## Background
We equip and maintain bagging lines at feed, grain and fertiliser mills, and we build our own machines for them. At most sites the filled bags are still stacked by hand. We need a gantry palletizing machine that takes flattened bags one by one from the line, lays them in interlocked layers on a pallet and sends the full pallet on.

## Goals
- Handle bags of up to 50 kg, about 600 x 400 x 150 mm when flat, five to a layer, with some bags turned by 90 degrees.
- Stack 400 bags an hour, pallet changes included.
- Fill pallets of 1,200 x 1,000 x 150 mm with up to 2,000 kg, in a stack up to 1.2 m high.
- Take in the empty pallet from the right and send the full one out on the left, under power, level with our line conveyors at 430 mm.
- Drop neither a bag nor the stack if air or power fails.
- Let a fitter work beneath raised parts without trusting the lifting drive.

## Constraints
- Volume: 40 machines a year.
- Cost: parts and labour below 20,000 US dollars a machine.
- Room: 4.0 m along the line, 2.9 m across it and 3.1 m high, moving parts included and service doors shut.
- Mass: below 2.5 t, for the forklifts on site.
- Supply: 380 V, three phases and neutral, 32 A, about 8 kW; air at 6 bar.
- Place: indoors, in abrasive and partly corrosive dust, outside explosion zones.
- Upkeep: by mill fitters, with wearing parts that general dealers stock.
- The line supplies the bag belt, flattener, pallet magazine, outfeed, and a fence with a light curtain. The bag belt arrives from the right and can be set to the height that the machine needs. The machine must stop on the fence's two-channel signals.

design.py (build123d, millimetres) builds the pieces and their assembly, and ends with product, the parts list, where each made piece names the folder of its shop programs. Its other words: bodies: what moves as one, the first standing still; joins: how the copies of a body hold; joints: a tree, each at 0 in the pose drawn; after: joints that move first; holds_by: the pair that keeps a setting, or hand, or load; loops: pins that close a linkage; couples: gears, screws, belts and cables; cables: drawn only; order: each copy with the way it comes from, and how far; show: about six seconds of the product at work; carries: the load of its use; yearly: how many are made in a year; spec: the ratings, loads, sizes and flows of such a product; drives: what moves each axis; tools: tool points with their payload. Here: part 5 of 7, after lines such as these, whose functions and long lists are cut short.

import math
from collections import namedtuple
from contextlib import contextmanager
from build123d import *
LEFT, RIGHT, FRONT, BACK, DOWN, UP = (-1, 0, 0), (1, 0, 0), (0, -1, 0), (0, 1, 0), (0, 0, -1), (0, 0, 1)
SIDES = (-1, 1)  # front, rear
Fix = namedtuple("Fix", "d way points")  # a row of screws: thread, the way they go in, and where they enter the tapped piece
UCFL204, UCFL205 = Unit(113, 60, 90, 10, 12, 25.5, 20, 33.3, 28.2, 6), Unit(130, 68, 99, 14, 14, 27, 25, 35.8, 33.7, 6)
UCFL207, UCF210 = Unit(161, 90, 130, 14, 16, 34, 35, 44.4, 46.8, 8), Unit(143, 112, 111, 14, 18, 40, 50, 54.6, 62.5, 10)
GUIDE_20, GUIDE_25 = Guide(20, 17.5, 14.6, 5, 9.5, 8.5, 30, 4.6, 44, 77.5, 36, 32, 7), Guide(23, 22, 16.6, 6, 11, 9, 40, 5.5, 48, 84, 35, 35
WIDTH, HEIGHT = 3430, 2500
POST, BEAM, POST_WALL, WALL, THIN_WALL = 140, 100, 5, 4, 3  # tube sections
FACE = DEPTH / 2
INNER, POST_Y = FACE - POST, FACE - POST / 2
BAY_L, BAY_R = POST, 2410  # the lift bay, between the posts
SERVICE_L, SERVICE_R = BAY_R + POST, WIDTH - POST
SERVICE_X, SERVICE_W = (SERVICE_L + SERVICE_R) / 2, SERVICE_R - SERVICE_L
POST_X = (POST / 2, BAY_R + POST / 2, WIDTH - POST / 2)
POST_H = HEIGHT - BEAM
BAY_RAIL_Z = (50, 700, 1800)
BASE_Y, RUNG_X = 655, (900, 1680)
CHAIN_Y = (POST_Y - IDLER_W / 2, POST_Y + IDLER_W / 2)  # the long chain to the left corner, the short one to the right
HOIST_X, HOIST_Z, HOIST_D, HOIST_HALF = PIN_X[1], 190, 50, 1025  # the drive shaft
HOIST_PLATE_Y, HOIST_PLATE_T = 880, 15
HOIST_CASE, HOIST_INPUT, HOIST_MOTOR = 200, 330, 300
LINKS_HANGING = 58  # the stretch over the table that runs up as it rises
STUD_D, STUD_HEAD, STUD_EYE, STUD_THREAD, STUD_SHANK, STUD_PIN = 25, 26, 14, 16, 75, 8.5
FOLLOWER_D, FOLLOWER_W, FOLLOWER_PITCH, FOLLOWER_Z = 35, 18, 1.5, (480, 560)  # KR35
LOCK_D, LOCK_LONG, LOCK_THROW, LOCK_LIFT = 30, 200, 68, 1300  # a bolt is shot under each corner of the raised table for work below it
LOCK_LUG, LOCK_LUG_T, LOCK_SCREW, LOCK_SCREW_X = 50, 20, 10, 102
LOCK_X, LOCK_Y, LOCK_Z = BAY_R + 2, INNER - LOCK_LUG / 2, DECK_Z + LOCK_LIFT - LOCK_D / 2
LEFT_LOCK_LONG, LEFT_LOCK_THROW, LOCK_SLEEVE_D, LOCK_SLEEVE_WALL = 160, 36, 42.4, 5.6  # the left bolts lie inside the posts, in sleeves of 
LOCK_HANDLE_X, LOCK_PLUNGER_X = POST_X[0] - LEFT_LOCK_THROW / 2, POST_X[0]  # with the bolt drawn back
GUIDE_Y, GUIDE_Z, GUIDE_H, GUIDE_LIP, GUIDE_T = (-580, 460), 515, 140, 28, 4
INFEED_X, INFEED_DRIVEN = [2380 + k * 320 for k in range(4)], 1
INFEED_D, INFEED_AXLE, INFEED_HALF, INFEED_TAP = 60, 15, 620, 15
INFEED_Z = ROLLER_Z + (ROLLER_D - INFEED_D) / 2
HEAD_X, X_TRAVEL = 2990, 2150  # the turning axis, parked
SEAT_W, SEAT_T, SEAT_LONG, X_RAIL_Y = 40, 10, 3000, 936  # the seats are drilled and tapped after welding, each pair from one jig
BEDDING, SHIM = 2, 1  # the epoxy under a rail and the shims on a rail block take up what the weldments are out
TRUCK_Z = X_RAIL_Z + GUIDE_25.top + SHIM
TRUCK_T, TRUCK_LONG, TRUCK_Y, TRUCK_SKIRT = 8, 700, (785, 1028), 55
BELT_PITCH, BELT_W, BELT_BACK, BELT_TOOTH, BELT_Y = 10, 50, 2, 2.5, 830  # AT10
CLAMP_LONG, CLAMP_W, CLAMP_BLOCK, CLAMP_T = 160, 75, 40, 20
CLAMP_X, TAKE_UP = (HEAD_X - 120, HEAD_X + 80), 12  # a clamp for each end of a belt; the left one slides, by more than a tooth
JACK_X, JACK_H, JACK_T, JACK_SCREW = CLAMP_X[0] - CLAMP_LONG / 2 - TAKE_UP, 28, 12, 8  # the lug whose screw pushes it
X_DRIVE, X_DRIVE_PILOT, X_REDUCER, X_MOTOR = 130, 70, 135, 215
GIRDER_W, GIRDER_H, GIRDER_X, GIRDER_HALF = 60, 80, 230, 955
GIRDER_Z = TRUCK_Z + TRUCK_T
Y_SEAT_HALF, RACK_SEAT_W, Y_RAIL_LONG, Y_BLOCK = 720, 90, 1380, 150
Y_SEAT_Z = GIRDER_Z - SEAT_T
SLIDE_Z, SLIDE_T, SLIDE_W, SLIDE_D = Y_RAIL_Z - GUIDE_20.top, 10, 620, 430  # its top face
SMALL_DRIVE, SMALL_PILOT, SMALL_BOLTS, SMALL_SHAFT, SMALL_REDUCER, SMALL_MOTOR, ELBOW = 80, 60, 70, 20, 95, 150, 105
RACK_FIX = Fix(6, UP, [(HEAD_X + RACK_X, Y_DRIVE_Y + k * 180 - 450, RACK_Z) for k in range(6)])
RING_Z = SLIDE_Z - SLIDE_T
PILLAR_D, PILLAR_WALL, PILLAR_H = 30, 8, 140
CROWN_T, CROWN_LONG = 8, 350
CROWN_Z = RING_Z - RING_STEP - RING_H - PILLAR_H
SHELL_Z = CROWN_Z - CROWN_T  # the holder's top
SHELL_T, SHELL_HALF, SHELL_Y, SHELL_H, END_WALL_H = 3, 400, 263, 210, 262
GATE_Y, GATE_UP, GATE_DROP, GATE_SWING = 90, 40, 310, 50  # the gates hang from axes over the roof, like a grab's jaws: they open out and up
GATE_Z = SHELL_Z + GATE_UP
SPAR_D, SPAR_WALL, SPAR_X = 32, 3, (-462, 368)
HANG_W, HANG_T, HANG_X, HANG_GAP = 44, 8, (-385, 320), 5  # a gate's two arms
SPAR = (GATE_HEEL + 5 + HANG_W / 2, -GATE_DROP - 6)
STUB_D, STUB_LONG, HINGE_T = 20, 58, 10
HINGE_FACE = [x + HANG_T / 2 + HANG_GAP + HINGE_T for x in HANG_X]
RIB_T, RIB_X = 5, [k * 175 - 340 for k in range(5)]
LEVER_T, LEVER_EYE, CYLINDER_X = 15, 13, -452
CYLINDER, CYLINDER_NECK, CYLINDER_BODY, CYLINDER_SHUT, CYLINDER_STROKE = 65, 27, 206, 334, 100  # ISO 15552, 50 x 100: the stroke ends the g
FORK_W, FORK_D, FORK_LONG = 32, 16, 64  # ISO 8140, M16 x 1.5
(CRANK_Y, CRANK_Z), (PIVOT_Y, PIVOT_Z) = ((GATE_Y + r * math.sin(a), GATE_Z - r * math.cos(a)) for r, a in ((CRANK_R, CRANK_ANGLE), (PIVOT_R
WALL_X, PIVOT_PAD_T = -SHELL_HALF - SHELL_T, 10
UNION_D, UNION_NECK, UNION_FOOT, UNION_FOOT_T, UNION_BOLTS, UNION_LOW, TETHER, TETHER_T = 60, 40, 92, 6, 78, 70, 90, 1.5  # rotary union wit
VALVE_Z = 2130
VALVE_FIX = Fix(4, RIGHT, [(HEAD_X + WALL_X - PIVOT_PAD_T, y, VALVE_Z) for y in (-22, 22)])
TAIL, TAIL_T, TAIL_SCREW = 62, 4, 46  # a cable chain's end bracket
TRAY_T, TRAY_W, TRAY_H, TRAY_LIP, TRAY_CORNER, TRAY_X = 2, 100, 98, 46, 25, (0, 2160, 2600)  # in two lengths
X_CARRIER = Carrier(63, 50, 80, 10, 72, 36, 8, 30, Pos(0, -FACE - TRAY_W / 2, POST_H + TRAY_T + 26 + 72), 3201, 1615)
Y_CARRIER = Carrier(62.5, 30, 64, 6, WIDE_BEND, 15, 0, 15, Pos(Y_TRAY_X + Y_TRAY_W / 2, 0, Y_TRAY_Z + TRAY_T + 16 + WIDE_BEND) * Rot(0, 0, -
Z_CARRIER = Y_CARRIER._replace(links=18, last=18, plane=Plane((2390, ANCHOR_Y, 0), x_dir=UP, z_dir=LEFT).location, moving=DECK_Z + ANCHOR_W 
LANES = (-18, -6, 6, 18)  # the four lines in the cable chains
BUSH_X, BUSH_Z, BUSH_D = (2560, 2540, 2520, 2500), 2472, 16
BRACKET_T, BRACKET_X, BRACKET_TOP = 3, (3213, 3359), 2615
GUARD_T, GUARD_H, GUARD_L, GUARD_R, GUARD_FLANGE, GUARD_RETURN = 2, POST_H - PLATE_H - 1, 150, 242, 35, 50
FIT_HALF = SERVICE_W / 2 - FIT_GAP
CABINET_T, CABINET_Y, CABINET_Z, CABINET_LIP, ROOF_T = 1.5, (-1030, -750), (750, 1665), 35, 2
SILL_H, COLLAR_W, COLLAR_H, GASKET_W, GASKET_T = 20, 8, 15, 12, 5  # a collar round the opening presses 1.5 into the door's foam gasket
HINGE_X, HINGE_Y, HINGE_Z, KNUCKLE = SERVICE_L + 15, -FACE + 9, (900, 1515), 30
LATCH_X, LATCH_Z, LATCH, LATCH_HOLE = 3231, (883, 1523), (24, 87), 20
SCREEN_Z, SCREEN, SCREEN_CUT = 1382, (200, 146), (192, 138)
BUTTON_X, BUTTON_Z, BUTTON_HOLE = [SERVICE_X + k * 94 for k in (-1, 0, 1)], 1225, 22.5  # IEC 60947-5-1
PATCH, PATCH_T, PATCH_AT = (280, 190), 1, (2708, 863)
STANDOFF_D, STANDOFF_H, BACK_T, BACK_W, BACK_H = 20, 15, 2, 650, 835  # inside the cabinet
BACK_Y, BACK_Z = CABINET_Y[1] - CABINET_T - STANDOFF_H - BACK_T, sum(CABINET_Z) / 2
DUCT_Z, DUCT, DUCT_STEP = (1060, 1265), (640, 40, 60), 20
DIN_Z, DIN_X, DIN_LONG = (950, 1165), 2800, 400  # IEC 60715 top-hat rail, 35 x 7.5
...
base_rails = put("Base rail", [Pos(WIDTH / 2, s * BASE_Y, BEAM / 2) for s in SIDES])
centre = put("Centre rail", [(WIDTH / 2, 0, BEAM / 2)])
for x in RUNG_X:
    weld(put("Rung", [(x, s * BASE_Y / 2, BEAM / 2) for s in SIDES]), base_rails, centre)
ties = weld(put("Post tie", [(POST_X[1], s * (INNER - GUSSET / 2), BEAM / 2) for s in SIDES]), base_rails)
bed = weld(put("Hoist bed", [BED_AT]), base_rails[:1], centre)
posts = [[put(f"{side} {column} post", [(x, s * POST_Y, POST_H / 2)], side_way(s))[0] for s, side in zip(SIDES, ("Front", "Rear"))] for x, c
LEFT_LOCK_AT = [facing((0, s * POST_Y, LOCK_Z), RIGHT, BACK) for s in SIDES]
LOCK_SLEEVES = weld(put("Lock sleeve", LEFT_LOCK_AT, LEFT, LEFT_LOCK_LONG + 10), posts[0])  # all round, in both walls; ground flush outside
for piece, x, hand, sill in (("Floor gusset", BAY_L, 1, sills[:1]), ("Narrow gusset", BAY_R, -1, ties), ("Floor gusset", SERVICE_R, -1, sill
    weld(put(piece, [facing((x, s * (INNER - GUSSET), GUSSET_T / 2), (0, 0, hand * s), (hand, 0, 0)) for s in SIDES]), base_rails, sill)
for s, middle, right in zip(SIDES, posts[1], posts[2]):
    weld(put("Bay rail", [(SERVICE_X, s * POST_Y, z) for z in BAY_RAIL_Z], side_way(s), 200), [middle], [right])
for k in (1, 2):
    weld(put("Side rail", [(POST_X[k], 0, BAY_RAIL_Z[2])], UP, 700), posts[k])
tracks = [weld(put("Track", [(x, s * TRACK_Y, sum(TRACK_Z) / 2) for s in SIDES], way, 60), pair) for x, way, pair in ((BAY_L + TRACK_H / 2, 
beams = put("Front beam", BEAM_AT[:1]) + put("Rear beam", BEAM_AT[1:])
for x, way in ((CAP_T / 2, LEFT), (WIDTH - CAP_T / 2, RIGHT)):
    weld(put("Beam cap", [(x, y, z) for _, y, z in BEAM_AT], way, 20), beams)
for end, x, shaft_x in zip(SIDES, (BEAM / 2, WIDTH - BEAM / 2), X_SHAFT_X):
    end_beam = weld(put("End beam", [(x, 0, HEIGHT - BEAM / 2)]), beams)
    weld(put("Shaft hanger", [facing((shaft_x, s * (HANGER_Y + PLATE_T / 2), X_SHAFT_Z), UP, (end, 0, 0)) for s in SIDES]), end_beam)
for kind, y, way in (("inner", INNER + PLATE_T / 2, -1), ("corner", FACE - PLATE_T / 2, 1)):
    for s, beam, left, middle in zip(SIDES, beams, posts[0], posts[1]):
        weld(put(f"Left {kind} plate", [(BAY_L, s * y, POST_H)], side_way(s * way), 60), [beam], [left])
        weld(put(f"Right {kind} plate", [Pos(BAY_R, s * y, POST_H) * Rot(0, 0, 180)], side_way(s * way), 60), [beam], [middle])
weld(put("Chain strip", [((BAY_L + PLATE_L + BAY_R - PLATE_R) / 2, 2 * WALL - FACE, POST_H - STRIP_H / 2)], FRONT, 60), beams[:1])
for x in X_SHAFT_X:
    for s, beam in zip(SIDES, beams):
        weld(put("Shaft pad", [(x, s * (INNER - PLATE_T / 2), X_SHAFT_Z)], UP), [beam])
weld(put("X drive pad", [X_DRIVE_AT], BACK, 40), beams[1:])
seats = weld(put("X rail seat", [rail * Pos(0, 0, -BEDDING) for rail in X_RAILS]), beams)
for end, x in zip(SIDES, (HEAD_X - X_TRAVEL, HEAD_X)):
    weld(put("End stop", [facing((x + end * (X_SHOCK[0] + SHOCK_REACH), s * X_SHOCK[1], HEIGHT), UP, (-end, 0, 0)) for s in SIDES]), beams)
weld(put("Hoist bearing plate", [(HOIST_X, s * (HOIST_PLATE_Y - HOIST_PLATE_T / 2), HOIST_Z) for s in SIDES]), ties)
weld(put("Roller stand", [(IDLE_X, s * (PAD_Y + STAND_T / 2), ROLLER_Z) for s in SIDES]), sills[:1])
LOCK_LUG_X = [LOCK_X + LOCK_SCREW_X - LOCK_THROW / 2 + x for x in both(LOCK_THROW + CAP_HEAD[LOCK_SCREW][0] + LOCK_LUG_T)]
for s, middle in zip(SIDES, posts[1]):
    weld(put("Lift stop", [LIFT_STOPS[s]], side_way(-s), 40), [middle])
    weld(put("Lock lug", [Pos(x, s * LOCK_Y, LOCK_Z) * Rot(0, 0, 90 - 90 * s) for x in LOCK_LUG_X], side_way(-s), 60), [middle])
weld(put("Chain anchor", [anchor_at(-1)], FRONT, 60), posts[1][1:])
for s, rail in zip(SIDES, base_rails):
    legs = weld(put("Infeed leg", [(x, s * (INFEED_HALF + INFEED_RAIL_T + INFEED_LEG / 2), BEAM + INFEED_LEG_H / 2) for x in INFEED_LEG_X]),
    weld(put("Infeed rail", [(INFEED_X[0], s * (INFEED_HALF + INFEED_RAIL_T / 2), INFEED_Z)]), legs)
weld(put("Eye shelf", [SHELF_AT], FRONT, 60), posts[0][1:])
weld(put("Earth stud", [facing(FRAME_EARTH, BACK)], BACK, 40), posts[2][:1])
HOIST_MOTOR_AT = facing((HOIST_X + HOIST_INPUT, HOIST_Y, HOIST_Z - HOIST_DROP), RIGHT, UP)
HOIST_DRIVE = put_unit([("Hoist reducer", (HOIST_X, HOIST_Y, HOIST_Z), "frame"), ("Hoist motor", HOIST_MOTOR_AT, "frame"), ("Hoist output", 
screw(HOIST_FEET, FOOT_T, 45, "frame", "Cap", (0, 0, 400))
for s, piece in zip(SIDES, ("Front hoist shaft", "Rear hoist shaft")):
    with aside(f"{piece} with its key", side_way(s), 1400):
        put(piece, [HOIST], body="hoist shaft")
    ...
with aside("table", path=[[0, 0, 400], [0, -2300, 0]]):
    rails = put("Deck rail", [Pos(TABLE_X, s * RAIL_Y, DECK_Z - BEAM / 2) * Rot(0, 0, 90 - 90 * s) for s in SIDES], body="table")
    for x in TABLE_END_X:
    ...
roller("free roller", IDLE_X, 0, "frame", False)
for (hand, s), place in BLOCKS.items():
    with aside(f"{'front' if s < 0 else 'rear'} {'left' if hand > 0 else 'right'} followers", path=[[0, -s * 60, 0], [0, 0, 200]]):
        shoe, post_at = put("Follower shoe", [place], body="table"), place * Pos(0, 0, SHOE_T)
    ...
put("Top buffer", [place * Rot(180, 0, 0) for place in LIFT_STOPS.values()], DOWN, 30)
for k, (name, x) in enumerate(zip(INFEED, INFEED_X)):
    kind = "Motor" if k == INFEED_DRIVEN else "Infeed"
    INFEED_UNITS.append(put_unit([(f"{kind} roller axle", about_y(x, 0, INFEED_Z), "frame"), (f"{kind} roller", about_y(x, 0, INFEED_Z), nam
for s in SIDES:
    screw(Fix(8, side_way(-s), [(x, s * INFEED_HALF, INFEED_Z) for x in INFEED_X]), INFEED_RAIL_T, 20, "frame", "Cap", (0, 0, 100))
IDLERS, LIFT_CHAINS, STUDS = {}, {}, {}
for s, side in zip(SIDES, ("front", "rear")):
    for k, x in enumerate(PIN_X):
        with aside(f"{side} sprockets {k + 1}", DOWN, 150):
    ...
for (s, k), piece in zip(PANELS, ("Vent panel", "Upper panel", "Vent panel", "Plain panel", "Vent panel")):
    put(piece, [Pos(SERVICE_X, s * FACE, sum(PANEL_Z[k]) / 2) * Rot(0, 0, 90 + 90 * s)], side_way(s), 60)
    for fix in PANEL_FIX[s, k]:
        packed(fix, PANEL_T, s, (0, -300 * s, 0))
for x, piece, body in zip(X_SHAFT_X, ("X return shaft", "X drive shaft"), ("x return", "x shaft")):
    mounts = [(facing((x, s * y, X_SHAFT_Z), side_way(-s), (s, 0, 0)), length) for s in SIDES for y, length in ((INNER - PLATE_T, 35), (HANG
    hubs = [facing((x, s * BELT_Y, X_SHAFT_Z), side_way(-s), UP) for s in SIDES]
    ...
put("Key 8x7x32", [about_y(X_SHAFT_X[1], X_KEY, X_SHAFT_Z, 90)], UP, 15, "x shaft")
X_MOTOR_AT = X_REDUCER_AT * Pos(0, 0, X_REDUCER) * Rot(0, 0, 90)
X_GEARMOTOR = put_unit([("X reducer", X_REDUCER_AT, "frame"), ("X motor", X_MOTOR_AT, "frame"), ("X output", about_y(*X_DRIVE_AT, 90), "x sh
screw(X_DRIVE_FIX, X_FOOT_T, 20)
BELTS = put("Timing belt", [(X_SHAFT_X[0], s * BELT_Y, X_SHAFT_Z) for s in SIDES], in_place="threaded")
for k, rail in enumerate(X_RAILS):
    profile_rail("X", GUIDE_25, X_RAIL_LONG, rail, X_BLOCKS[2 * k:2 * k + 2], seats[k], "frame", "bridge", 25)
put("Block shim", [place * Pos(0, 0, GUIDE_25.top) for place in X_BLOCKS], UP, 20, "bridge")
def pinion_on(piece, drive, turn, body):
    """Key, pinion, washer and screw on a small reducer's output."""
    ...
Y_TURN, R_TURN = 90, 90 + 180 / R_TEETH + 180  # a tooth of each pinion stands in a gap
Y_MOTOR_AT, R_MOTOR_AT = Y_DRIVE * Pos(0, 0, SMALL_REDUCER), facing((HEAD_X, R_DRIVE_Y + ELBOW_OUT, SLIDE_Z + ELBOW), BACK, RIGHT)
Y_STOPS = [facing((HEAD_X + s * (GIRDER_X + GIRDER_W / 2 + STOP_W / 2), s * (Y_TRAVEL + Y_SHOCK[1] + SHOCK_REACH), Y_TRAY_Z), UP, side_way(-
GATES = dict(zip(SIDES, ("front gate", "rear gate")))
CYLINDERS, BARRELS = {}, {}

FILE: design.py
with aside("head", path=[[0, 0, 5], [-300, 0, 0], [0, 0, 700]]):
    trucks = put("Front truck", [(HEAD_X, -X_RAIL_Y, TRUCK_Z)], body="bridge") + put("Rear truck", [(HEAD_X, X_RAIL_Y, TRUCK_Z)], body="bridge")
    girders = [weld(put("Girder", [(HEAD_X + s * GIRDER_X, 0, GIRDER_Z + GIRDER_H / 2)], body="bridge"), trucks)[0] for s in SIDES]
    y_seats = weld([put(piece, [(HEAD_X + s * GIRDER_X, 0, Y_SEAT_Z)], DOWN, 50, "bridge")[0] for s, piece in zip(SIDES, ("Y rail seat", "Rack seat"))], girders)
    weld(put("Y stop", Y_STOPS, DOWN, 100, "bridge"), girders)
    weld(put("Shock lug", X_LUGS, DOWN, 50, "bridge"), trucks)
    clinch(tail_fixing(Y_CARRIER, -1), TRAY_T, weld(put("Y tray", [Y_TRAY_AT], RIGHT, 50, "bridge"), girders[:1]), "bridge")
    weld(put("X flag", [Pos(FLAG_X, SENSOR[2] / 2 - INNER, TRUCK_Z) * Rot(180, 0, 0)], DOWN, 50, "bridge"), trucks[:1])
    weld(put("Jack lug", [(JACK_X, s * BELT_Y, TRUCK_Z) for s in SIDES], DOWN, 50, "bridge"), trucks)
    weld(put("Y flag", [Pos(HEAD_X + 166, 60, Y_SEAT_Z) * Rot(180, 0, 90)], DOWN, 50, "bridge"), y_seats[1:])
    for lug in X_LUGS:
        shock_absorber(lug, "bridge")
    for k, rail in enumerate(Y_RAILS):
        profile_rail("Y", GUIDE_20, Y_RAIL_LONG, rail, Y_BLOCKS[2 * k:2 * k + 2], y_seats[k], "bridge", "slide", 20)
    join("glue", put("Rack bedding", [RACK_AT], body="bridge", in_place="poured"), y_seats[1:])
    RACK_NAME = put("Rack", [RACK_AT], UP, 150, "bridge")[0]
    screw(RACK_FIX, BEDDING + SEAT_T, 20, "bridge")
    with aside("slide", DOWN, 300):
        slide_plate = put("Slide plate", [SLIDE_AT], body="slide")
        weld(put("Shock lug", Y_LUGS, UP, 50, "slide"), slide_plate)
        for lug in Y_LUGS:
            shock_absorber(lug, "slide")
        R_GEARMOTOR = put_unit([("R reducer", R_DRIVE, "slide"), ("R motor", R_MOTOR_AT, "slide"), ("R output", R_DRIVE * Rot(0, 0, R_TURN), "r pinion")], UP, 70)
        screw(R_DRIVE_FIX, SLIDE_T, 20, "slide")
        R_PINION = pinion_on("R pinion", R_DRIVE, R_TURN, "r pinion")
        RING = put_unit([("Slewing inner ring", (HEAD_X, 0, RING_Z), "slide"), ("Slewing outer ring", (HEAD_X, 0, RING_Z), "holder")], DOWN, 80)
        screw(RING_FIX, SLIDE_T, 35, "slide")
        for place in (Y_SENSOR, R_SENSOR):
            sensor(place, "slide")
        put("Sensor hub", [SLIDE_HUB], UP, 50, "slide")
        screw(fixing(4, SLIDE_HUB, HUB_POINTS), 6, 12, "slide")
    screw(Y_BLOCK_FIX, SLIDE_T, 16, "slide")
    with aside("y drive"):
        foot = put("Y drive foot", [Y_FOOT_AT], body="slide")
        weld(put("Y drive plate", [Pos(Y_DRIVE.position)], body="slide"), foot)
        Y_GEARMOTOR = put_unit([("Y reducer", Y_DRIVE, "slide"), ("Y motor", Y_MOTOR_AT, "slide"), ("Y output", Y_DRIVE * Rot(0, 0, Y_TURN), "y pinion")], LEFT, 70)
        screw(Y_DRIVE_FIX, SLIDE_T, 20, "slide")
        Y_PINION = pinion_on("Y pinion", Y_DRIVE, Y_TURN, "y pinion")
    screw(Y_FOOT_FIX, SLIDE_T, 20, "slide")
    with aside("chain driver"):
        clinch(tail_fixing(Y_CARRIER, 0), GUIDE_T, put("Chain driver", [DRIVER_AT], body="slide"), "slide")
    screw(DRIVER_FIX, GUIDE_T, 12, "slide")
    with aside("holder", DOWN, 150):
        shell = put("Holder shell", [(HEAD_X, 0, SHELL_Z)], body="holder")
        crown = weld(put("Crown plate", [(HEAD_X, 0, SHELL_Z)], body="holder"), shell)
        weld(put("Pillar", [(HEAD_X + x, y, CROWN_Z) for x, y, _ in OUTER_HOLES], body="holder"), crown)
        weld(put("R flag", [R_FLAG * Pos(0, 0, CROWN_Z) * Rot(0, 0, 90)], body="holder"), crown)
        wall = weld(put("End wall", [WALL_AT], LEFT, 30, "holder"), shell)
        pad = weld(put("Pivot pad", [PIVOT_PAD_AT], LEFT, 30, "holder"), wall)
        weld(put("Pivot stud", [facing((PIVOT_PAD_AT[0], s * PIVOT_Y, PIVOT_Z), LEFT) for s in SIDES], LEFT, 30, "holder"), pad)
        weld(put("Hinge plate", [(HEAD_X + x, 0, SHELL_Z) for x in HINGE_FACE], body="holder"), shell)
        sensor(BAG_EYE, "holder")
        put("Sensor hub", [HOLDER_HUB], UP, 50, "holder")
        screw(fixing(4, HOLDER_HUB, HUB_POINTS), 6, 12, "holder")
        put("Air valve", [facing((PIVOT_PAD_AT[0], 0, VALVE_Z), LEFT, FRONT)], LEFT, 40, "holder")
        screw(VALVE_FIX, VALVE[2], 35, "holder")
    screw(PILLAR_FIX, PILLAR_H + CROWN_T + SHELL_T, 180, "holder")
    put_unit([("Union rotor", UNION, "holder"), ("Union stator", UNION, "slide")], UP, 250)
    screw(UNION_FIX, UNION_FOOT_T, 12, "holder", "Cap", (0, 0, 250))
    screw(TETHER_FIX, TETHER_T, 10, "slide")
    for s, gate in GATES.items():
        axis = Pos(HEAD_X, s * GATE_Y, GATE_Z)
        outward = axis * Rot(0, 0, 90 - 90 * s)
        with aside(gate, path=[[-STUB_LONG, 0, 0], [0, s * 350, 0]]):
            spar = facing((outward * Pos(0, *SPAR)).position, RIGHT)
            shaft = put("Gate shaft", [spar], body=gate)
            along = {CYLINDER_X: "Gate lever", **dict.fromkeys(HANG_X, "Gate arm"), **dict.fromkeys(RIB_X, "Gate rib")}
            plates = {x: weld(put(along[x], [Pos(x, 0, 0) * outward], RIGHT, 900, gate), shaft)[0] for x in sorted(along)}
            weld(put("Gate leaf", [outward], UP, 50, gate), [plates[x] for x in RIB_X])
            weld(put("Gate stub", [axis * facing((x - HANG_T / 2, 0, 0), RIGHT) for x in HANG_X], RIGHT, 20, gate), [plates[x] for x in HANG_X])
            for x, way in zip(SPAR_X, (LEFT, RIGHT)):
                join("press", put("Tube plug", [facing((spar * Pos(0, 0, x)).position, way)], way, 20, gate), shaft)
        for x in HINGE_FACE:
            place = axis * facing((x, 0, 0), RIGHT, BACK)
            bearing("UCFL204", UCFL204, place, gate, "holder", 45)
            screw(fixing(UCFL204.bolt, place, bolts_of(UCFL204)), UCFL204.flange, 25, "holder")
            set_screw(6, 5, place, STUB_D, grub_z(UCFL204), gate)
        pivot, pin = Vector(HEAD_X + CYLINDER_X, s * PIVOT_Y, PIVOT_Z), Vector(HEAD_X + CYLINDER_X, s * CRANK_Y, CRANK_Z)
        BARRELS[s] = facing(pivot, pin - pivot, LEFT)
        CYLINDERS[s] = put_unit([("Cylinder barrel", BARRELS[s], f"{gate} barrel"), ("Cylinder rod", BARRELS[s] * Pos(0, 0, CYLINDER_SHUT), f"{gate} rod")],
                                turn={"at": list(pivot), "axis": [s, 0, 0], "angle": 15}, path=[[-70, 0, 0]])
        put("Fork pin", [facing(pin - Vector(FORK_W / 2, 0, 0), RIGHT)], LEFT, 50, f"{gate} rod")
        put("Circlip 16", [facing(pin + Vector(FORK_CLIP + 0.05 - FORK_W / 2, 0, 0), RIGHT)], body=f"{gate} rod", in_place="opened")
        put("Circlip 12", [facing((HEAD_X + WALL_X - PIVOT_PAD_T - PIVOT_CLIP - 0.05, pivot.Y, pivot.Z), LEFT)], body="holder", in_place="opened")
screw(X_BLOCK_FIX, SHIM + TRUCK_T, 16, "bridge")
for s in SIDES:
    put("Clamp block", [(x, s * BELT_Y, CLAMP_Z + BELT_BACK) for x in CLAMP_X], body="bridge", path=[[0, -70 * s, 0], [0, 0, -100], [-1200, 0, 0]])
CLAMPS = [put("Belt clamp", [(x, s * BELT_Y, CLAMP_Z) for x in CLAMP_X], DOWN, 30, "bridge") for s in SIDES]
CLAMP_GRIP = BELT_BACK + CLAMP_BLOCK + TRUCK_T
screw(CLAMP_FIX, CLAMP_GRIP, 65, "bridge")
screw(Fix(JACK_SCREW, RIGHT, [(JACK_X + TAKE_UP, s * BELT_Y, TRUCK_Z - JACK_H / 2) for s in SIDES]), 35, 35, "bridge")  # they tension the belts, and stay as stops
screw(SLIDING_FIX, washers(SLIDING_FIX, CLAMP_GRIP, "bridge"), 65, "bridge")

# ---- Tray and cable chains
for y, way in ((-INNER, FRONT), (-FACE, BACK)):
    join("snap", put("Cable bush", [facing((x, y, BUSH_Z), way) for x in BUSH_X], tuple(-Vector(way)), 30), beams[:1])
clinch(tail_fixing(X_CARRIER, -1), TRAY_T, put("Long tray", [(TRAY_X[0], -FACE, POST_H)], FRONT, 50))
put("Short tray", [(TRAY_X[1], -FACE, POST_H)], FRONT, 50)
screw(TRAY_FIX, TRAY_T, 10, kind="Button")
with aside("chain bracket", FRONT, 50):
    clinch(tail_fixing(X_CARRIER, 0), BRACKET_T, put("Chain bracket", [BRACKET_AT], body="bridge"), "bridge")
screw(BRACKET_FIX, BRACKET_T, 10, "bridge", "Button")
CARRIERS = {"X": (X_CARRIER, "bridge", "frame"), "Y": (Y_CARRIER, "slide", "bridge"), "Z": (Z_CARRIER, "table", "frame")}
TAIL_SCREWS = {"X": (10, 20), "Y": (10, 8), "Z": (12, 12)}  # their lengths at the moving and the fixed end


def link_body(axis, k):
    """The links that never reach the bend stay with the end that they lie next to."""
    c, moving, fixed = CARRIERS[axis]
    return moving if k < c.first else fixed if k >= c.last else f"{axis.lower()} link {k + 1}"


def link_places(c):
    return [c.plane * Pos(s, 0, z) * Rot(0, -heading, 0) for (s, z), heading in zip(carrier_pins(c, c.bend, c.moving), carrier_headings(c))]


for axis, (c, moving, fixed) in CARRIERS.items():
    further = [] if axis == "Z" else [(0, 0, 30), Plane(c.plane).x_dir * -150, (0, 0, 300)]
    for k, end, body, length in zip((0, -1), ("moving", "fixed"), (moving, fixed), TAIL_SCREWS[axis]):
        put(f"{axis} chain {end} end", [carrier_end(c, k)], body=body, path=[list(move) for move in further] or [[0, 0, 100]])
        screw(tail_fixing(c, k), TAIL_T, length, body, "Button", *further)
    for k, place in enumerate(link_places(c)):  # the chain comes ready made; here its links and caps are sprung together in place
        put(f"{axis} chain link", [place], body=link_body(axis, k), in_place="opened")
        if axis == "X":
            put("Pin caps", [place], body=link_body(axis, k), in_place="opened")

# ---- Sensors, air, oil and mains
for place in (*Z_SENSORS, *X_SENSORS, EYE, PALLET_EYE):
    sensor(place)
for piece, place, fix, grip, length in (("Sensor hub", FRAME_HUB, fixing(4, FRAME_HUB, HUB_POINTS), 6, 12), ("Oil pump", OIL_PUMP, fixing(5, OIL_PUMP, OIL_HOLES), 3, 10)):
    put(piece, [place], tuple(Plane(place).z_dir), 50)
    screw(fix, grip, length)
put("Mains inlet", [INLET], BACK, 250)
screw(fixing(5, INLET, INLET_HOLES), 4, 10, "frame", "Cap", (0, 300, 0), (300, 0, 0))
put("Air unit", [AIR_UNIT], BACK, 250)
screw(fixing(5, AIR_UNIT, AIR_HOLES), 3, 10, "frame", "Cap", (150, 0, 0), (0, 400, 0))

# ---- Cabinet
with aside("cabinet", FRONT, 350):
    box = put("Cabinet shell", [CABINET_AT])
    ends = weld(put("Cabinet floor", [CABINET_AT], DOWN, 20) + put("Cabinet roof", [(SERVICE_X, CABINET_Y[0], CABINET_Z[1] - ROOF_T)], UP, 20), box)
    for fix, end in zip((FLOOR_ENTRY_FIX, ROOF_ENTRY_FIX), ends):
        clinch(fix, ROOF_T, [end])
    weld(put("Standoff", [facing(p, BACK) for p in BACK_FIX.points], FRONT, 300), box)
    weld(put("Earth stud", EARTH_AT, path=[[0, 0, 40], [0, -200, 0]]), ends[:1])
    cabinet_sills = weld(put("Cabinet sill", [(SERVICE_X, CABINET_Y[0], BACK_Z + z) for z in both(OPENING[1] + SILL_H)], FRONT, 30), ends)
    weld(put("Collar rail", [(SERVICE_X, CABINET_Y[0], BACK_Z + z) for z in both(OPENING[1] + COLLAR_W)], FRONT, 30), cabinet_sills)
    weld(put("Collar stile", [(SERVICE_X + x, CABINET_Y[0], BACK_Z) for x in both(OPENING[0] + COLLAR_W)], FRONT, 30), box)
    weld(put("Hinge pin", [(HINGE_X, HINGE_Y, z) for z in HINGE_Z], FRONT, 30), box)
for fix in CABINET_FIX:
    packed(fix, CABINET_T, -1)
put("Floor entry", [(SERVICE_X, ENTRY_Y, CABINET_Z[0])], DOWN, 40)
screw(FLOOR_ENTRY_FIX, ENTRY_T, 20)
put("Roof entry", [(ROOF_X, ROOF_WAYS[2], CABINET_Z[1])], UP, 40)
screw(ROOF_ENTRY_FIX, ENTRY_T, 20)
with aside("back plate", FRONT, 350):
    back = put("Back plate", [BACK_AT])
    for fix in (*DRIVE_FIX.values(), DUCT_FIX, DIN_FIX):
        clinch(fix, BACK_T, back)
    put("Wire duct", [(SERVICE_X, BACK_Y, z) for z in DUCT_Z], FRONT, 80)
    screw(DUCT_FIX, 2, 8, kind="Button")
    din_rails = put("DIN rail", [(DIN_X, BACK_Y, z) for z in DIN_Z], FRONT, 80)
    screw(DIN_FIX, 1, 8, kind="Button")
    for name, (x, *_) in DRIVES.items():
        put(name, [(x, BACK_Y, DRIVE_Z)], FRONT, 200)
        screw(DRIVE_FIX[name], 3, 10)
    for name, (x, row, *_) in MODULES.items():
        join("snap", put(name, [(x + shift, BACK_Y, DIN_Z[row]) for shift in (0, SECOND_CONTACTOR)[:1 + (name == "Contactor")]], FRONT, 130), din_rails[row:row + 1])
screw(BACK_FIX, BACK_T, 12)
FAN_AT = facing((SERVICE_X + FIT_HALF, FILTER_Y, FILTER_Z[0]), RIGHT, BACK)
join("snap", put("Filter fan", [FAN_AT], RIGHT, 80) + put("Outlet filter", [facing((SERVICE_X - FIT_HALF, FILTER_Y, FILTER_Z[1]), LEFT, FRONT)], LEFT, 50), box)
for outer, inner, places in (("Isolator handle", "Isolator", [ISOLATOR]), ("Panel socket", "Socket nut", SOCKETS)):
    put(outer, places, RIGHT, 40)
    put(inner, places, path=[[-45, 0, 0], [0, -250, 0]])


def on_door(x, z):
    return facing((x, -FACE, z), FRONT, RIGHT)


LATCHES, LATCH_UNITS = ("lower latch", "upper latch"), []
with aside("door", turn={"at": [HINGE_X, HINGE_Y, BACK_Z], "axis": list(DOWN), "angle": 80}, path=[[0, 0, 25], [0, -150, 0]]):
    door = put("Door", [DOOR_AT], body="door")
    weld(put("Hinge socket", [(HINGE_X, HINGE_Y, z) for z in HINGE_Z], BACK, 30, "door"), door)
    weld(put("Earth stud", [facing(DOOR_EARTH, BACK)], BACK, 30, "door"), door)
    weld(put("Door rib", [(SERVICE_X - OPENING[0] / 2 + 12, CABINET_T - FACE, BACK_Z)], BACK, 30, "door"), door)
    join("glue", put("Door gasket", [(SERVICE_X, CABINET_T - FACE, BACK_Z)], BACK, 30, "door"), door)
    join("glue", put("Door plate", [(PATCH_AT[0], -FACE, PATCH_AT[1])], FRONT, 20, "door"), door)
    screen = on_door(SERVICE_X, SCREEN_Z)
    put_unit([(piece, screen, "door") for piece in ("Touchscreen", "Screen frame", "Screen glass")], FRONT, 60)
    put("Screen clip", [screen * Rot(0, 0, turn) * Pos(SCREEN_CLIP_X, 0, 0) for turn in (0, 180)], BACK, 50, "door")
    screw(Fix(4, FRONT, [(SERVICE_X + s * SCREEN_CLIP_X, SCREEN_DEEP - FACE, SCREEN_Z) for s in SIDES]), 2, 10, "door")
    for piece, x in zip(("Selector", "Reset button", "Stop button"), BUTTON_X):
        put(piece, [on_door(x, BUTTON_Z)], FRONT, 30, "door")
    put("Contact block", [on_door(x, BUTTON_Z) for x in BUTTON_X], BACK, 30, "door")
    for latch, z in zip(LATCHES, LATCH_Z):
        LATCH_UNITS.append(put_unit([("Latch housing", on_door(LATCH_X, z), "door"), ("Latch spindle", on_door(LATCH_X, z), latch)], FRONT, 40))
        put("Latch nut", [on_door(LATCH_X, z)], BACK, 30, "door")

DOOR_OPEN = {name: [0, -400, 0] for body in ("door", *LATCHES) for name in BODIES[body]}  # the door stands open while the tongues go on
for piece, place in (("Latch tongue", Pos()), ("Button screw M4x8", Pos(0, 0, -LATCH_DEEP - 3) * Rot(180, 0, 0))):
    put_unit([(piece, on_door(LATCH_X, z) * place, latch) for latch, z in zip(LATCHES, LATCH_Z)], path=[[0, 10, 0], [-80, 0, 0], [0, -200, 0]], aside=DOOR_OPEN)

# ---- Lock bolts
LOCKS, LEFT_LOCKS = {}, {}
for s, lock in zip(SIDES, ("front lock", "rear lock")):
    bolt = put("Lock bolt", [(LOCK_X, s * LOCK_Y, LOCK_Z)], RIGHT, 150, lock)
    screw(Fix(LOCK_SCREW, UP, [(LOCK_X + LOCK_SCREW_X, s * LOCK_Y, LOCK_Z - LOCK_D / 2)]), 0, 16, lock, "Cap", (0, -s * 200, 0))
    LOCKS[lock] = (s, put("Spring plunger", [facing((LOCK_LUG_X[1], s * (LOCK_Y - LOCK_D / 2), LOCK_Z), side_way(-s))], side_way(-s), 30) + bolt)
for s, lock, place, sleeve in zip(SIDES, ("front left lock", "rear left lock"), LEFT_LOCK_AT, LOCK_SLEEVES):
    put("Left lock bolt", [place], LEFT, LEFT_LOCK_LONG + 10, lock)
    nose = s * POST_Y - LOCK_SLEEVE_D / 2 + LOCK_SLEEVE_WALL
    LEFT_LOCKS[lock] = (s, put("Spring plunger", [facing((LOCK_PLUNGER_X, nose, LOCK_Z), BACK)], BACK, 100, lock) + [sleeve])
    put("Shoulder screw", [facing((LOCK_HANDLE_X, s * POST_Y + LOCK_D / 2 - LOCK_SEAT.sunk, LOCK_Z), BACK)], BACK, 100, lock)

# ---- Guards
for (x, s), fix in GUARD_FIX.items():
    put(f"{'Front' if s < 0 else 'Rear'} {'left' if x == BAY_L else 'right'} guard", [Pos(x, s * FACE, 0) * Rot(0, 0, 90 + 90 * s)], side_way(s), 80)
    screw(fix, GUARD_T, 10, kind="Button")


# ======== Cables and hoses

CABLES = []
BLACK, ORANGE, GREEN, GREY, BLUE, YELLOW_LEAD, EARTH = "black rubber", "#d9701e plastic", "#2f7a45 plastic", "grey plastic", "#2f6fc0 plastic", "#e2c21c plastic", "#9bb52e plastic"


def cable(d, finish, *runs):
    """Each run is a body and the corners of the way on it, which are rounded to three diameters; between two runs the cable hangs free.
    A run that is a list already holds points with their directions."""
    through = []
    for run in runs:
        if isinstance(run, list):
            through += run
            continue
        body, corners = run[0], [Vector(p) for p in run[1:]]
        ways = [(b - a).normalized() for a, b in zip(corners, corners[1:])]
        marks = [(corners[0], ways[0])]
        for corner, a, b in zip(corners[1:], ways, ways[1:]):
            back = 3.05 * d * math.tan(math.radians(a.get_angle(b)) / 2)
            marks += [(corner - a * back, a), (corner + b * back, b)]
        marks.append((corners[-1], ways[-1]))
        through += [[body, list(p), list(way)] for k, (p, way) in enumerate(marks) if not k or (p - marks[k - 1][0]).length > 2]
    CABLES.append({"d": d, "finish": finish, "through": through})


def in_chain(axis, lane):
    """A lane of a cable chain, from the fixed end to the moving one."""
    c = CARRIERS[axis][0]
    return [[link_body(axis, k), list((place * Pos(c.pitch / 2, lane, 0)).position), list(-Plane(place).x_dir)] for k, place in enumerate(link_places(c))][::-1]


def spot(place, *point):
    return (place * Pos(*point)).position


def drive_end(name, side):
    return DRIVE_Z + side * DRIVES[name][2] / 2


def module_end(name, side, nose=False):
    return DIN_Z[MODULES[name][1]] + side * (45 if nose else MODULES[name][3]) / 2


def leaving(way, top, down_to):
    """From a unit in the cabinet straight down through the floor entry."""
    return [(FLOOR_WAYS[way][0], ENTRY_Y, z) for z in (top, down_to)]


# ---- The lift chains' hanging and returning stretches shorten and lengthen with the table, and are drawn as plain strands
for s, k in LIFT_CHAINS:
    pins = [Vector(p.X, s * CHAIN_Y[k], p.Y) for p in lift_way(k)[0]]
    head = Vector(UP) * (STUD_HEAD - STUD_EYE)
    for (lower, a), (upper, b) in ((("table", pins[0] + head), ("frame", pins[LINKS_HANGING])), (("frame", pins[-2]), ("table", pins[-1] - head))):
        cable(16, "blackened steel", [[lower, list(a), list(UP)], [upper, list(b), list(UP)]])

# ---- Over the base
RUN_Z = BEAM + 6  # on top of the base rails
HOIST_PLUGS, X_PLUGS = ([spot(at, *p) for p in plug_points(size, long)] for at, size, long in ((HOIST_MOTOR_AT, HOIST_SERVO, HOIST_MOTOR), (X_MOTOR_AT, X_DRIVE, X_MOTOR)))
MAINS_IN, MAINS_OUT = (spot(ISOLATOR, y, -ISOLATOR_W / 2, -ISOLATOR_DEEP + 15) for y in (-18, 18))
cable(16, BLACK, ("frame", MAINS_IN, MAINS_IN - Vector(0, 0, 50), *leaving("mains", 1000, 660), (3290, -885, 660), (POST_X[2], -885, 660), (POST_X[2], -885, INLET_Z + 60)))
cable(5, EARTH, ("frame", (3390, -880, INLET_Z + 60), (3390, -880, 660), (FRAME_EARTH[0], -870, FRAME_EARTH[2]), Vector(FRAME_EARTH) + Vector(0, 14, 0)))
for way, finish, plug, z in zip(("hoist power", "hoist encoder"), (ORANGE, GREEN), HOIST_PLUGS, (340, 310)):
    cable(FLOOR_WAYS[way][1], finish, ("frame", *leaving(way, drive_end("Hoist drive", -1), z), (plug.X, plug.Y, z), plug))
for way, finish, plug, k in zip(("x power", "x encoder"), (ORANGE, GREEN), X_PLUGS, (0, 14)):
    x, y, side, z = FLOOR_WAYS[way][0], -BASE_Y - k, WIDTH + 7, RUN_Z + k
    cable(FLOOR_WAYS[way][1], finish, ("frame", *leaving(way, drive_end("X drive", -1), z), (x, y, z), (POST_X[2], y, z), (POST_X[2], 760, z), (side, 880, z), (side, POST_Y - k, z),
                                       (side, POST_Y - k, 2250 + k), (side, 1120, 2250 + k), (plug.X, plug.Y, 2250 + k), plug))
HELD, Z_FIXED, Z_MOVING = spot(TABLE_CLEAT, 0, 0, 10), *(spot(carrier_end(Z_CARRIER, k), TAIL + 40, 0, 0) for k in (-1, 0))
BOX = spot(facing(MOTOR_AT, FRONT, RIGHT), *MOTOR_BOX)
cable(10, BLACK, ("frame", *leaving("rollers", drive_end("Roller inverter", -1), RUN_Z), (2985, -BASE_Y, RUN_Z), (2985, BASE_Y, RUN_Z), (2543, BASE_Y, RUN_Z), (2543, 840, RUN_Z), (2543, 840, 300),
                  (2543, INNER - 6, 420), (2543, INNER - 6, Z_FIXED.Z), Z_FIXED, Z_FIXED - Vector(0, 0, TAIL)), in_chain("Z", 0),
      ("table", Z_MOVING - Vector(0, 0, TAIL), Z_MOVING, (HELD.X, 715, Z_MOVING.Z), (HELD.X, 715, HELD.Z), (HELD.X, BOX.Y, HELD.Z), (2110, BOX.Y, BOX.Z), BOX))
ROLLER_LEAD = Vector(INFEED_X[INFEED_DRIVEN], 7 - INFEED_HALF, INFEED_Z - INFEED_AXLE / 2 - 2.5)
cable(6, BLACK, ("frame", *leaving("infeed", module_end("PLC", -1, True), 330), (ROLLER_LEAD.X, ROLLER_LEAD.Y, 330), ROLLER_LEAD))
TRUNK = spot(FRAME_HUB, 20, 10 - HUB_HOLES / 2, 14)
cable(8, GREY, ("frame", *leaving("sensors", module_end("PLC", -1, True), RUN_Z), (2725, -BASE_Y, RUN_Z), (2965, -BASE_Y + 30, RUN_Z), (2965, BASE_Y - 16, RUN_Z), (2800, BASE_Y - 16, RUN_Z + 20),
                (TRUNK.X, 840, RUN_Z + 20), (TRUNK.X, 840, 300), (TRUNK.X, TRUNK.Y, 420), TRUNK))


# ---- From the frame's hub
def socket(hub, column, row, out=0):
    return spot(hub, 14 * column, 32 * row, HUB[2] + out)


def lead_end(place, out=0):
    return spot(place, -SENSOR[0] - out, 0, SENSOR[2] / 2)


LOW = socket(FRAME_HUB, -1, -1, 20)
cable(4, BLACK, ("frame", socket(FRAME_HUB, -1, -1), LOW, (LOW.X, LOW.Y, FOLLOWER_Z[0]), lead_end(Z_SENSORS[0], 35), lead_end(Z_SENSORS[0])))
cable(4, BLACK, ("frame", socket(FRAME_HUB, 1, -1), socket(FRAME_HUB, 1, -1, 20), (2600, 860, 1200), (3200, 860, 1050), spot(OIL_PUMP * Pos(OIL_PLUG), -OIL_PLUG_LONG, 0, 0)))
SPARE = [(125, INNER - 6, SHELF_AT[2] + 130),
         *[(15 + x, INNER - 22 + k, SHELF_AT[2] + 16 - z) for k, (x, z, _) in enumerate(ring_of(90, 12)[:-1])]]
for k, (place, column, row) in enumerate(((X_SENSORS[1], 1, 0), (X_SENSORS[0], -1, 0), (Z_SENSORS[1], 1, 1), (EYE, -1, 1))):
    out, x, y, z, end, near = socket(FRAME_HUB, column, row, 22 - 6 * column), SERVICE_L + 4 + 6 * k, INNER - SENSOR[2] / 2, POST_H + 5, lead_end(place), lead_end(place, 14)
    over = BAY_RAIL_Z[2] + BEAM / 2 - 10  # along the side rail to the front beam
    rest = [(x, y, over), (x, -y, over), (x, -y, z), (end.X, -y, z)] if k < 2 else [(x, y, z), (125, y, z), *SPARE, near] if place is EYE else [(x, y, end.Z)]
    cable(4, BLACK, ("frame", socket(FRAME_HUB, column, row), out, (x, out.Y, out.Z), (x, y, 1450), *rest, end))
UNDER = lead_end(PALLET_EYE, 20)
cable(4, BLACK, ("frame", *leaving("pallet eye", module_end("PLC", -1, True), RUN_Z), (2660, -620, RUN_Z), (2950, -600, RUN_Z), (2950, 0, RUN_Z), (UNDER.X + 50, 0, RUN_Z), (UNDER.X + 50, UNDER.Y, RUN_Z),
                 (UNDER.X + 50, UNDER.Y, UNDER.Z), UNDER, lead_end(PALLET_EYE)))
for s in SIDES:  # fluid grease goes to the hoist shaft's two bearings; the chains are oiled by hand
    out, seat = spot(OIL_PUMP, 15 * s, -110, 30 + 10 * s), (HOIST_X, s * (HOIST_PLATE_Y + UCF210.flange / 2), HOIST_Z + UCF210.length / 2)
    run = [(2600, out.Y, 285), (2600, -800, 285), (2400, -800, 285)] if s < 0 else [(2560, out.Y, 285)]
    cable(4, "clear", ("frame", out, (out.X, out.Y, 285), *run, (HOIST_X + 60, seat[1], 285), (HOIST_X, seat[1], 285), seat))

# ---- To the head: air, R motor, signals and Y motor lie side by side
RISE_Y, TRAY_Y, TRAY_Z, CHAIN_TOP = -875, X_CARRIER.plane.position.Y, carrier_end(X_CARRIER, -1).position.Z, carrier_end(X_CARRIER, 0).position.Z
Y_LOW, Y_TOP = (carrier_end(Y_CARRIER, k).position for k in (-1, 0))
Y_PLUG, R_PLUG = (spot(at, *plug_points(SMALL_DRIVE, SMALL_MOTOR)[0]) for at in (Y_MOTOR_AT, R_MOTOR_AT))
SLIDE_TRUNK, BUS_OUT, BUS_IN = (spot(hub, x, 10 - HUB_HOLES / 2, 14) for hub, x in ((SLIDE_HUB, 15), (SLIDE_HUB, -15), (HOLDER_HUB, 15)))
AIR_IN, RING_IN = (spot(UNION, 0, y, UNION_H + UNION_INLET) for y in (0, 20))


def head_line(k, d, finish, source, slide_way):
    x, lane, turn, back, y_lane = BUSH_X[k], TRAY_Y + LANES[k], 3322 - LANES[k], -984 - LANES[k], Y_LOW.X - LANES[k]
    cable(d, finish, ("frame", *source, (x, RISE_Y, BUSH_Z), (x, lane, BUSH_Z), (2440, lane, BUSH_Z), (2330, lane, TRAY_Z), (2280, lane, TRAY_Z)), in_chain("X", LANES[k]),
          ("bridge", (3250, lane, CHAIN_TOP), (turn, lane, CHAIN_TOP), (turn, back, CHAIN_TOP), (y_lane, back, CHAIN_TOP + 3), (y_lane, -760, CHAIN_TOP + 3), (y_lane, -300, Y_LOW.Z), (y_lane, 30, Y_LOW.Z)),
          in_chain("Y", -LANES[k]), ("slide", (y_lane, 60, Y_TOP.Z), (y_lane, -13 - LANES[k], Y_TOP.Z), *slide_way))


def by_roof(k, z):
    return [(ROOF_X, ROOF_WAYS[k - 1], z), (ROOF_X, ROOF_WAYS[k - 1], 1950), (BUSH_X[k], RISE_Y, 2200)]


def from_drive(name, k, z):
    return [(DRIVES[name][0], ROOF_WAYS[k - 1], drive_end(name, 1)), (DRIVES[name][0], ROOF_WAYS[k - 1], z), *by_roof(k, z)]


OUTLET = spot(AIR_UNIT, *AIR_OUTLET)
head_line(0, 10, BLACK, [OUTLET, (OUTLET.X, RISE_Y, OUTLET.Z), (BUSH_X[0], RISE_Y, POST_H)], [(HEAD_X, 0, Y_TOP.Z), AIR_IN])
head_line(1, 10, BLACK, from_drive("R drive", 1, 1600), [(2900, -7, Y_TOP.Z), (3040, -16, Y_TOP.Z), (3040, -16, R_PLUG.Z), (3130, 60, R_PLUG.Z), (3130, R_PLUG.Y, R_PLUG.Z), R_PLUG])
head_line(2, 7, BLACK, [(2615, -820, DIN_Z[1]), (ROOF_X, -820, DIN_Z[1]), *by_roof(2, 1260)], [(2900, -19, Y_TOP.Z), (SLIDE_TRUNK.X, -30, Y_TOP.Z), (SLIDE_TRUNK.X, -30, SLIDE_TRUNK.Z), SLIDE_TRUNK])
head_line(3, 10, BLACK, from_drive("Y drive", 3, 1580), [(Y_PLUG.X, -31, Y_TOP.Z), (Y_PLUG.X, -31, Y_PLUG.Z), Y_PLUG])
for y, name, x, end, out in ((ROOF_WAYS[3], "Safety relay", 2760, DUMP_COIL, DOWN), (ROOF_WAYS[4], "PLC", 2640, PRESSURE_SWITCH, RIGHT)):
    plug, near = spot(AIR_UNIT, *end), spot(AIR_UNIT, *end) + Vector(out) * 25
    cable(5, GREY, ("frame", (x, y, module_end(name, 1)), (x, y, DUCT_Z[1]), (ROOF_X, y, DUCT_Z[1]), (ROOF_X, y, 1950), (near.X, -850, near.Z), near, plug))

# ---- On the slide and the holder
Y_HOME, R_HOME = (socket(SLIDE_HUB, 1, row, 28) for row in SIDES)
cable(4, BLACK, ("slide", socket(SLIDE_HUB, 1, -1), Y_HOME, (*tuple(lead_end(Y_SENSOR, 15))[:2], Y_HOME.Z), lead_end(Y_SENSOR, 15), lead_end(Y_SENSOR)))
R_END = lead_end(R_SENSOR, 17)
cable(4, BLACK, ("slide", socket(SLIDE_HUB, 1, 1), R_HOME, (R_HOME.X, 230, R_HOME.Z), (R_HOME.X, 230, R_END.Z), (R_END.X, 230, R_END.Z), R_END, lead_end(R_SENSOR)))
cable(6, BLACK, ("slide", BUS_OUT, (BUS_OUT.X, 60, BUS_OUT.Z), (BUS_OUT.X, 60, 2580), (RING_IN.X, RING_IN.Y, 2580), RING_IN))
AIR_OUT, RING_OUT = (spot(UNION, x, y, UNION_OUTLET) for x, y in ((-UNION_D / 2, 0), (0, -UNION_D / 2)))
VALVE_X, ON_ROOF, NOTCH_X = PIVOT_PAD_AT[0] - VALVE[2] / 2, SHELL_Z + 6, HEAD_X + HINGE_FACE[0] + 50
cable(6, BLACK, ("holder", RING_OUT, (HEAD_X, -60, RING_OUT.Z), (HEAD_X + 45, -100, RING_OUT.Z), (HEAD_X + 45, BUS_IN.Y, BUS_IN.Z), BUS_IN))
cable(10, BLACK, ("holder", AIR_OUT, (HEAD_X - 140, 0, AIR_OUT.Z), (HEAD_X - 240, 25, ON_ROOF), (VALVE_X, 25, ON_ROOF), (VALVE_X, 25, 2260), (VALVE_X, 0, 2200), (VALVE_X, 0, VALVE_Z + 34)))
EYE_SOCKET = socket(HOLDER_HUB, 1, -1, lead_end(BAG_EYE, 15).Z - CROWN_Z - HUB[2])
cable(4, BLACK, ("holder", socket(HOLDER_HUB, 1, -1), EYE_SOCKET, lead_end(BAG_EYE, 15), lead_end(BAG_EYE)))


def over_roof(k, z):
    """From a socket of the holder's hub along the roof, and down the end wall to that height."""
    column, row, y = (1, 1, -1, -1, -1)[k], (0, 1, 1, 0, -1)[k], -16 - 4.5 * k
    up = socket(HOLDER_HUB, column, row, 24 - 8 * row)
    return "holder", socket(HOLDER_HUB, column, row), up, (HEAD_X - 170, up.Y, up.Z), (NOTCH_X, y, ON_ROOF), (VALVE_X, y, ON_ROOF), (VALVE_X, y, z)


cable(4, BLACK, (*over_roof(4, VALVE_Z + 44), (VALVE_X, -55, VALVE_Z + 44), (VALVE_X, -85, VALVE_Z + 22), (VALVE_X, -85, VALVE_Z), (VALVE_X, -VALVE[0] / 2, VALVE_Z)))

for s, gate in GATES.items():
    barrel, on = BARRELS[s], f"{gate} barrel"
    for (x, _, z), y in zip(CYLINDER_PORTS, (12 * s, 30 * s)):  # hoses and leads leave a barrel near its eye, where it hardly moves
        out = x + 22 + 8 * (z > CYLINDER_STROKE)
        back = spot(barrel, out, 0, 0).X
        cable(6, BLUE, ("holder", (VALVE_X, y, VALVE_Z - 32), (VALVE_X, y, VALVE_Z - 55), (back, y, VALVE_Z - 55), (back, y, VALVE_Z)), (on, spot(barrel, out, 0, 15), spot(barrel, out, 0, z), spot(barrel, x, 0, z)))
    cable(4, BLUE, (on, *(spot(barrel, CYLINDER / 2 + 8, 0, z) for z in (CYLINDER_PORTS[0][2] + 7.5, CYLINDER_PORTS[1][2] - 7.5))))  # the opening air lifts the check valve
    for k, (x, y, z) in enumerate(REEDS):
        cable(3, BLACK, over_roof(1 - s + k, SHELL_Z - 15), (on, *(spot(barrel, x + u, y, w) for u, w in ((3, 15), (3, z - 12), (0, z - 5), (0, z)))))


# ---- In the cabinet
def wire(d, finish, y, x, start, *turns):
    """It runs parallel to the back plate: from the height start to each height in turn, and along it to the next x; the last height is its end."""
    points = [(x, y, start)]
    for z, next_x in zip(turns[::2], turns[1::2]):
        points += [(points[-1][0], y, z), (next_x, y, z)]
    cable(d, finish, ("frame", *points, (points[-1][0], y, turns[-1])))


TOP, BOTTOM, TERMINALS = module_end("Breaker", 1), module_end("Breaker", -1), module_end("Terminal row", 1)
wire(8, BLACK, MAINS_OUT.Y, MAINS_OUT.X, MAINS_OUT.Z, DUCT_Z[0] + 10, 2692, TOP)
wire(8, BLACK, -800, 2700, BOTTOM, 875, 2760, BOTTOM)
wire(8, BLACK, -800, 2760, TOP, 1025, 2812, TOP)
wire(8, BLACK, -800, 2820, BOTTOM, 875, 2880, module_end("Terminal row", -1))
for k, (name, x, *riser) in enumerate((("Hoist drive", 2900), ("X drive", 2900), ("Roller inverter", 2880), ("R drive", 2860, 2960, DUCT_Z[1]), ("Y drive", 2860, 2980, DUCT_Z[1]))):
    wire(6, BLACK, -780 - 6 * k, x, TERMINALS, DUCT_Z[0], *riser, DRIVES[name][0], drive_end(name, -1))
wire(6, BLACK, -815, 2715, BOTTOM, 850, 2950, BOTTOM)
wire(5, BLACK, -812, 2940, TOP, DUCT_Z[0], 2860, module_end("Power supply", -1))
wire(4, BLUE, -822, 2880, module_end("Power supply", -1), DUCT_Z[0], SERVICE_X + FIT_HALF - FILTER_DEEP - FAN_T / 2, FILTER_Z[0] + FAN / 2)
for x, y in ((2740, -805), (2820, -819)):
    wire(4, BLUE, y, 2780, module_end("Safety relay", -1), DUCT_Z[0], x, TOP)
wire(4, BLUE, -812, 2860, module_end("Power supply", 1), DUCT_Z[1], 2720, module_end("PLC", 1))
wire(4, BLUE, -819, 2840, module_end("Power supply", 1), DUCT_Z[1], 2780, module_end("Safety relay", 1))
wire(5, GREEN, -819, 2660, module_end("PLC", 1), DUCT_Z[1], 2700, drive_end("Y drive", -1))
ROW = ("Y drive", "R drive", "Roller inverter", "X drive", "Hoist drive", "Braking resistor")
for a, b in zip(ROW, ROW[1:]):
    wire(5, BLACK if b is ROW[-1] else GREEN, -800, DRIVES[a][0] + 12, drive_end(a, 1), 1595, DRIVES[b][0] - 12, drive_end(b, 1))
for k, name in enumerate(ROW[:-1]):  # safe torque off, two channels in each lead
    wire(4, YELLOW_LEAD, -780 - 5 * k, 2760 if name == "R drive" else 2800, module_end("Safety relay", 1), DUCT_Z[1] + 8, DRIVES[name][0] + DUCT_STEP, drive_end(name, -1))
wire(4, GREEN, -790, 2760, module_end("Safety relay", -1), DUCT_Z[0], 2700, module_end("PLC", -1))
DOOR_Y, NOSE = -1020, module_end("PLC", 1, True)
for place, x, y in zip(SOCKETS, (2795, 2730), (SOCKET_Y + 5, -860)):  # the guards' socket to the safety relay, the line's to the PLC
    back = spot(place, 0, 0, -SOCKET_DEEP)
    cable(7, GREY, ("frame", back, (2880, SOCKET_Y, back.Z), (x, y, back.Z), (x, y, NOSE)))
DOOR_LOOP_X, DOOR_LOOP = (2615, 2700), 80  # each lead to the door hangs in a loop beside the hinge, which is drawn out as the door opens


def door_lead(d, source, y, high, low, *ends):
    """From a unit on the rail: it goes into its loop at y and the height high, and comes out of it onto the door at the height low."""
    (x, deep), (down, up), foot = source, DOOR_LOOP_X, low - DOOR_LOOP
    cable(d, GREY, ("frame", (x, deep, NOSE), (x, deep, high), (down, y + 40, high), (down, y, high), (down, y, foot), ((down + up) / 2, y, foot)),
          ("door", (up, y, low - DOOR_LOOP / 2), (up, y, low), (up + 40, DOOR_Y, low), *ends))


door_lead(6, (2630, -856), -970, 1370, SCREEN_Z - 30, (SERVICE_X - SCREEN_CUT[0] / 2 + 0.5, DOOR_Y, SCREEN_Z - 30))
for k, (x, source) in enumerate(zip(BUTTON_X, (2660, 2765, 2780))):  # the selector to the PLC, reset and stop to the safety relay
    z = 1184 - 12 * k
    door_lead(5, (source, -860), 10 * k - 970, 1235 - 10 * k, z, (x, DOOR_Y, z), (x, DOOR_Y, BUTTON_Z - 19))
STUD, BRAID_STUD, DOOR_STUD = *(Vector(p) + Vector(0, 0, 14) for p in EARTH_AT), Vector(DOOR_EARTH) + Vector(0, 14, 0)
cable(5, EARTH, ("frame", (2905, -795, module_end("Terminal row", -1)), (2905, -795, 830), (2780, STUD.Y, 830), (STUD.X, STUD.Y, 830), STUD))
cable(4, EARTH, ("frame", BRAID_STUD + Vector(-3, 0, 0), BRAID_STUD + Vector(-50, 0, 0), BRAID_STUD + Vector(-50, 0, 200)), ("door", DOOR_STUD + Vector(0, 40, 0), DOOR_STUD))


def copies(piece, name):
    return [place * piece for place in AT[name]]


if __name__ == "__main__":
    assembly = Compound(children=[
        *copies(make_side_rail(), "Side rail"),  # Side rail
        *copies(make_base_rail(), "Base rail"),  # Base rail
        *copies(make_centre_rail(), "Centre rail"),  # Centre rail
        *copies(make_rung(), "Rung"),  # Rung
        *copies(make_post_tie(), "Post tie"),  # Post tie
        *copies(make_hoist_bed(), "Hoist bed"),  # Hoist bed
        *copies(make_front_left_post(), "Front left post"),  # Front left post
        *copies(make_rear_left_post(), "Rear left post"),  # Rear left post
        *copies(make_front_middle_post(), "Front middle post"),  # Front middle post
        *copies(make_rear_middle_post(), "Rear middle post"),  # Rear middle post
        *copies(make_front_right_post(), "Front right post"),  # Front right post
        *copies(make_rear_right_post(), "Rear right post"),  # Rear right post
        *copies(make_floor_gusset(), "Floor gusset"),  # Floor gusset
        *copies(make_narrow_gusset(), "Narrow gusset"),  # Narrow gusset
        *copies(make_bay_rail(), "Bay rail"),  # Bay rail
        *copies(make_track(), "Track"),  # Track
        *copies(make_front_beam(), "Front beam"),  # Front beam
        *copies(make_rear_beam(), "Rear beam"),  # Rear beam
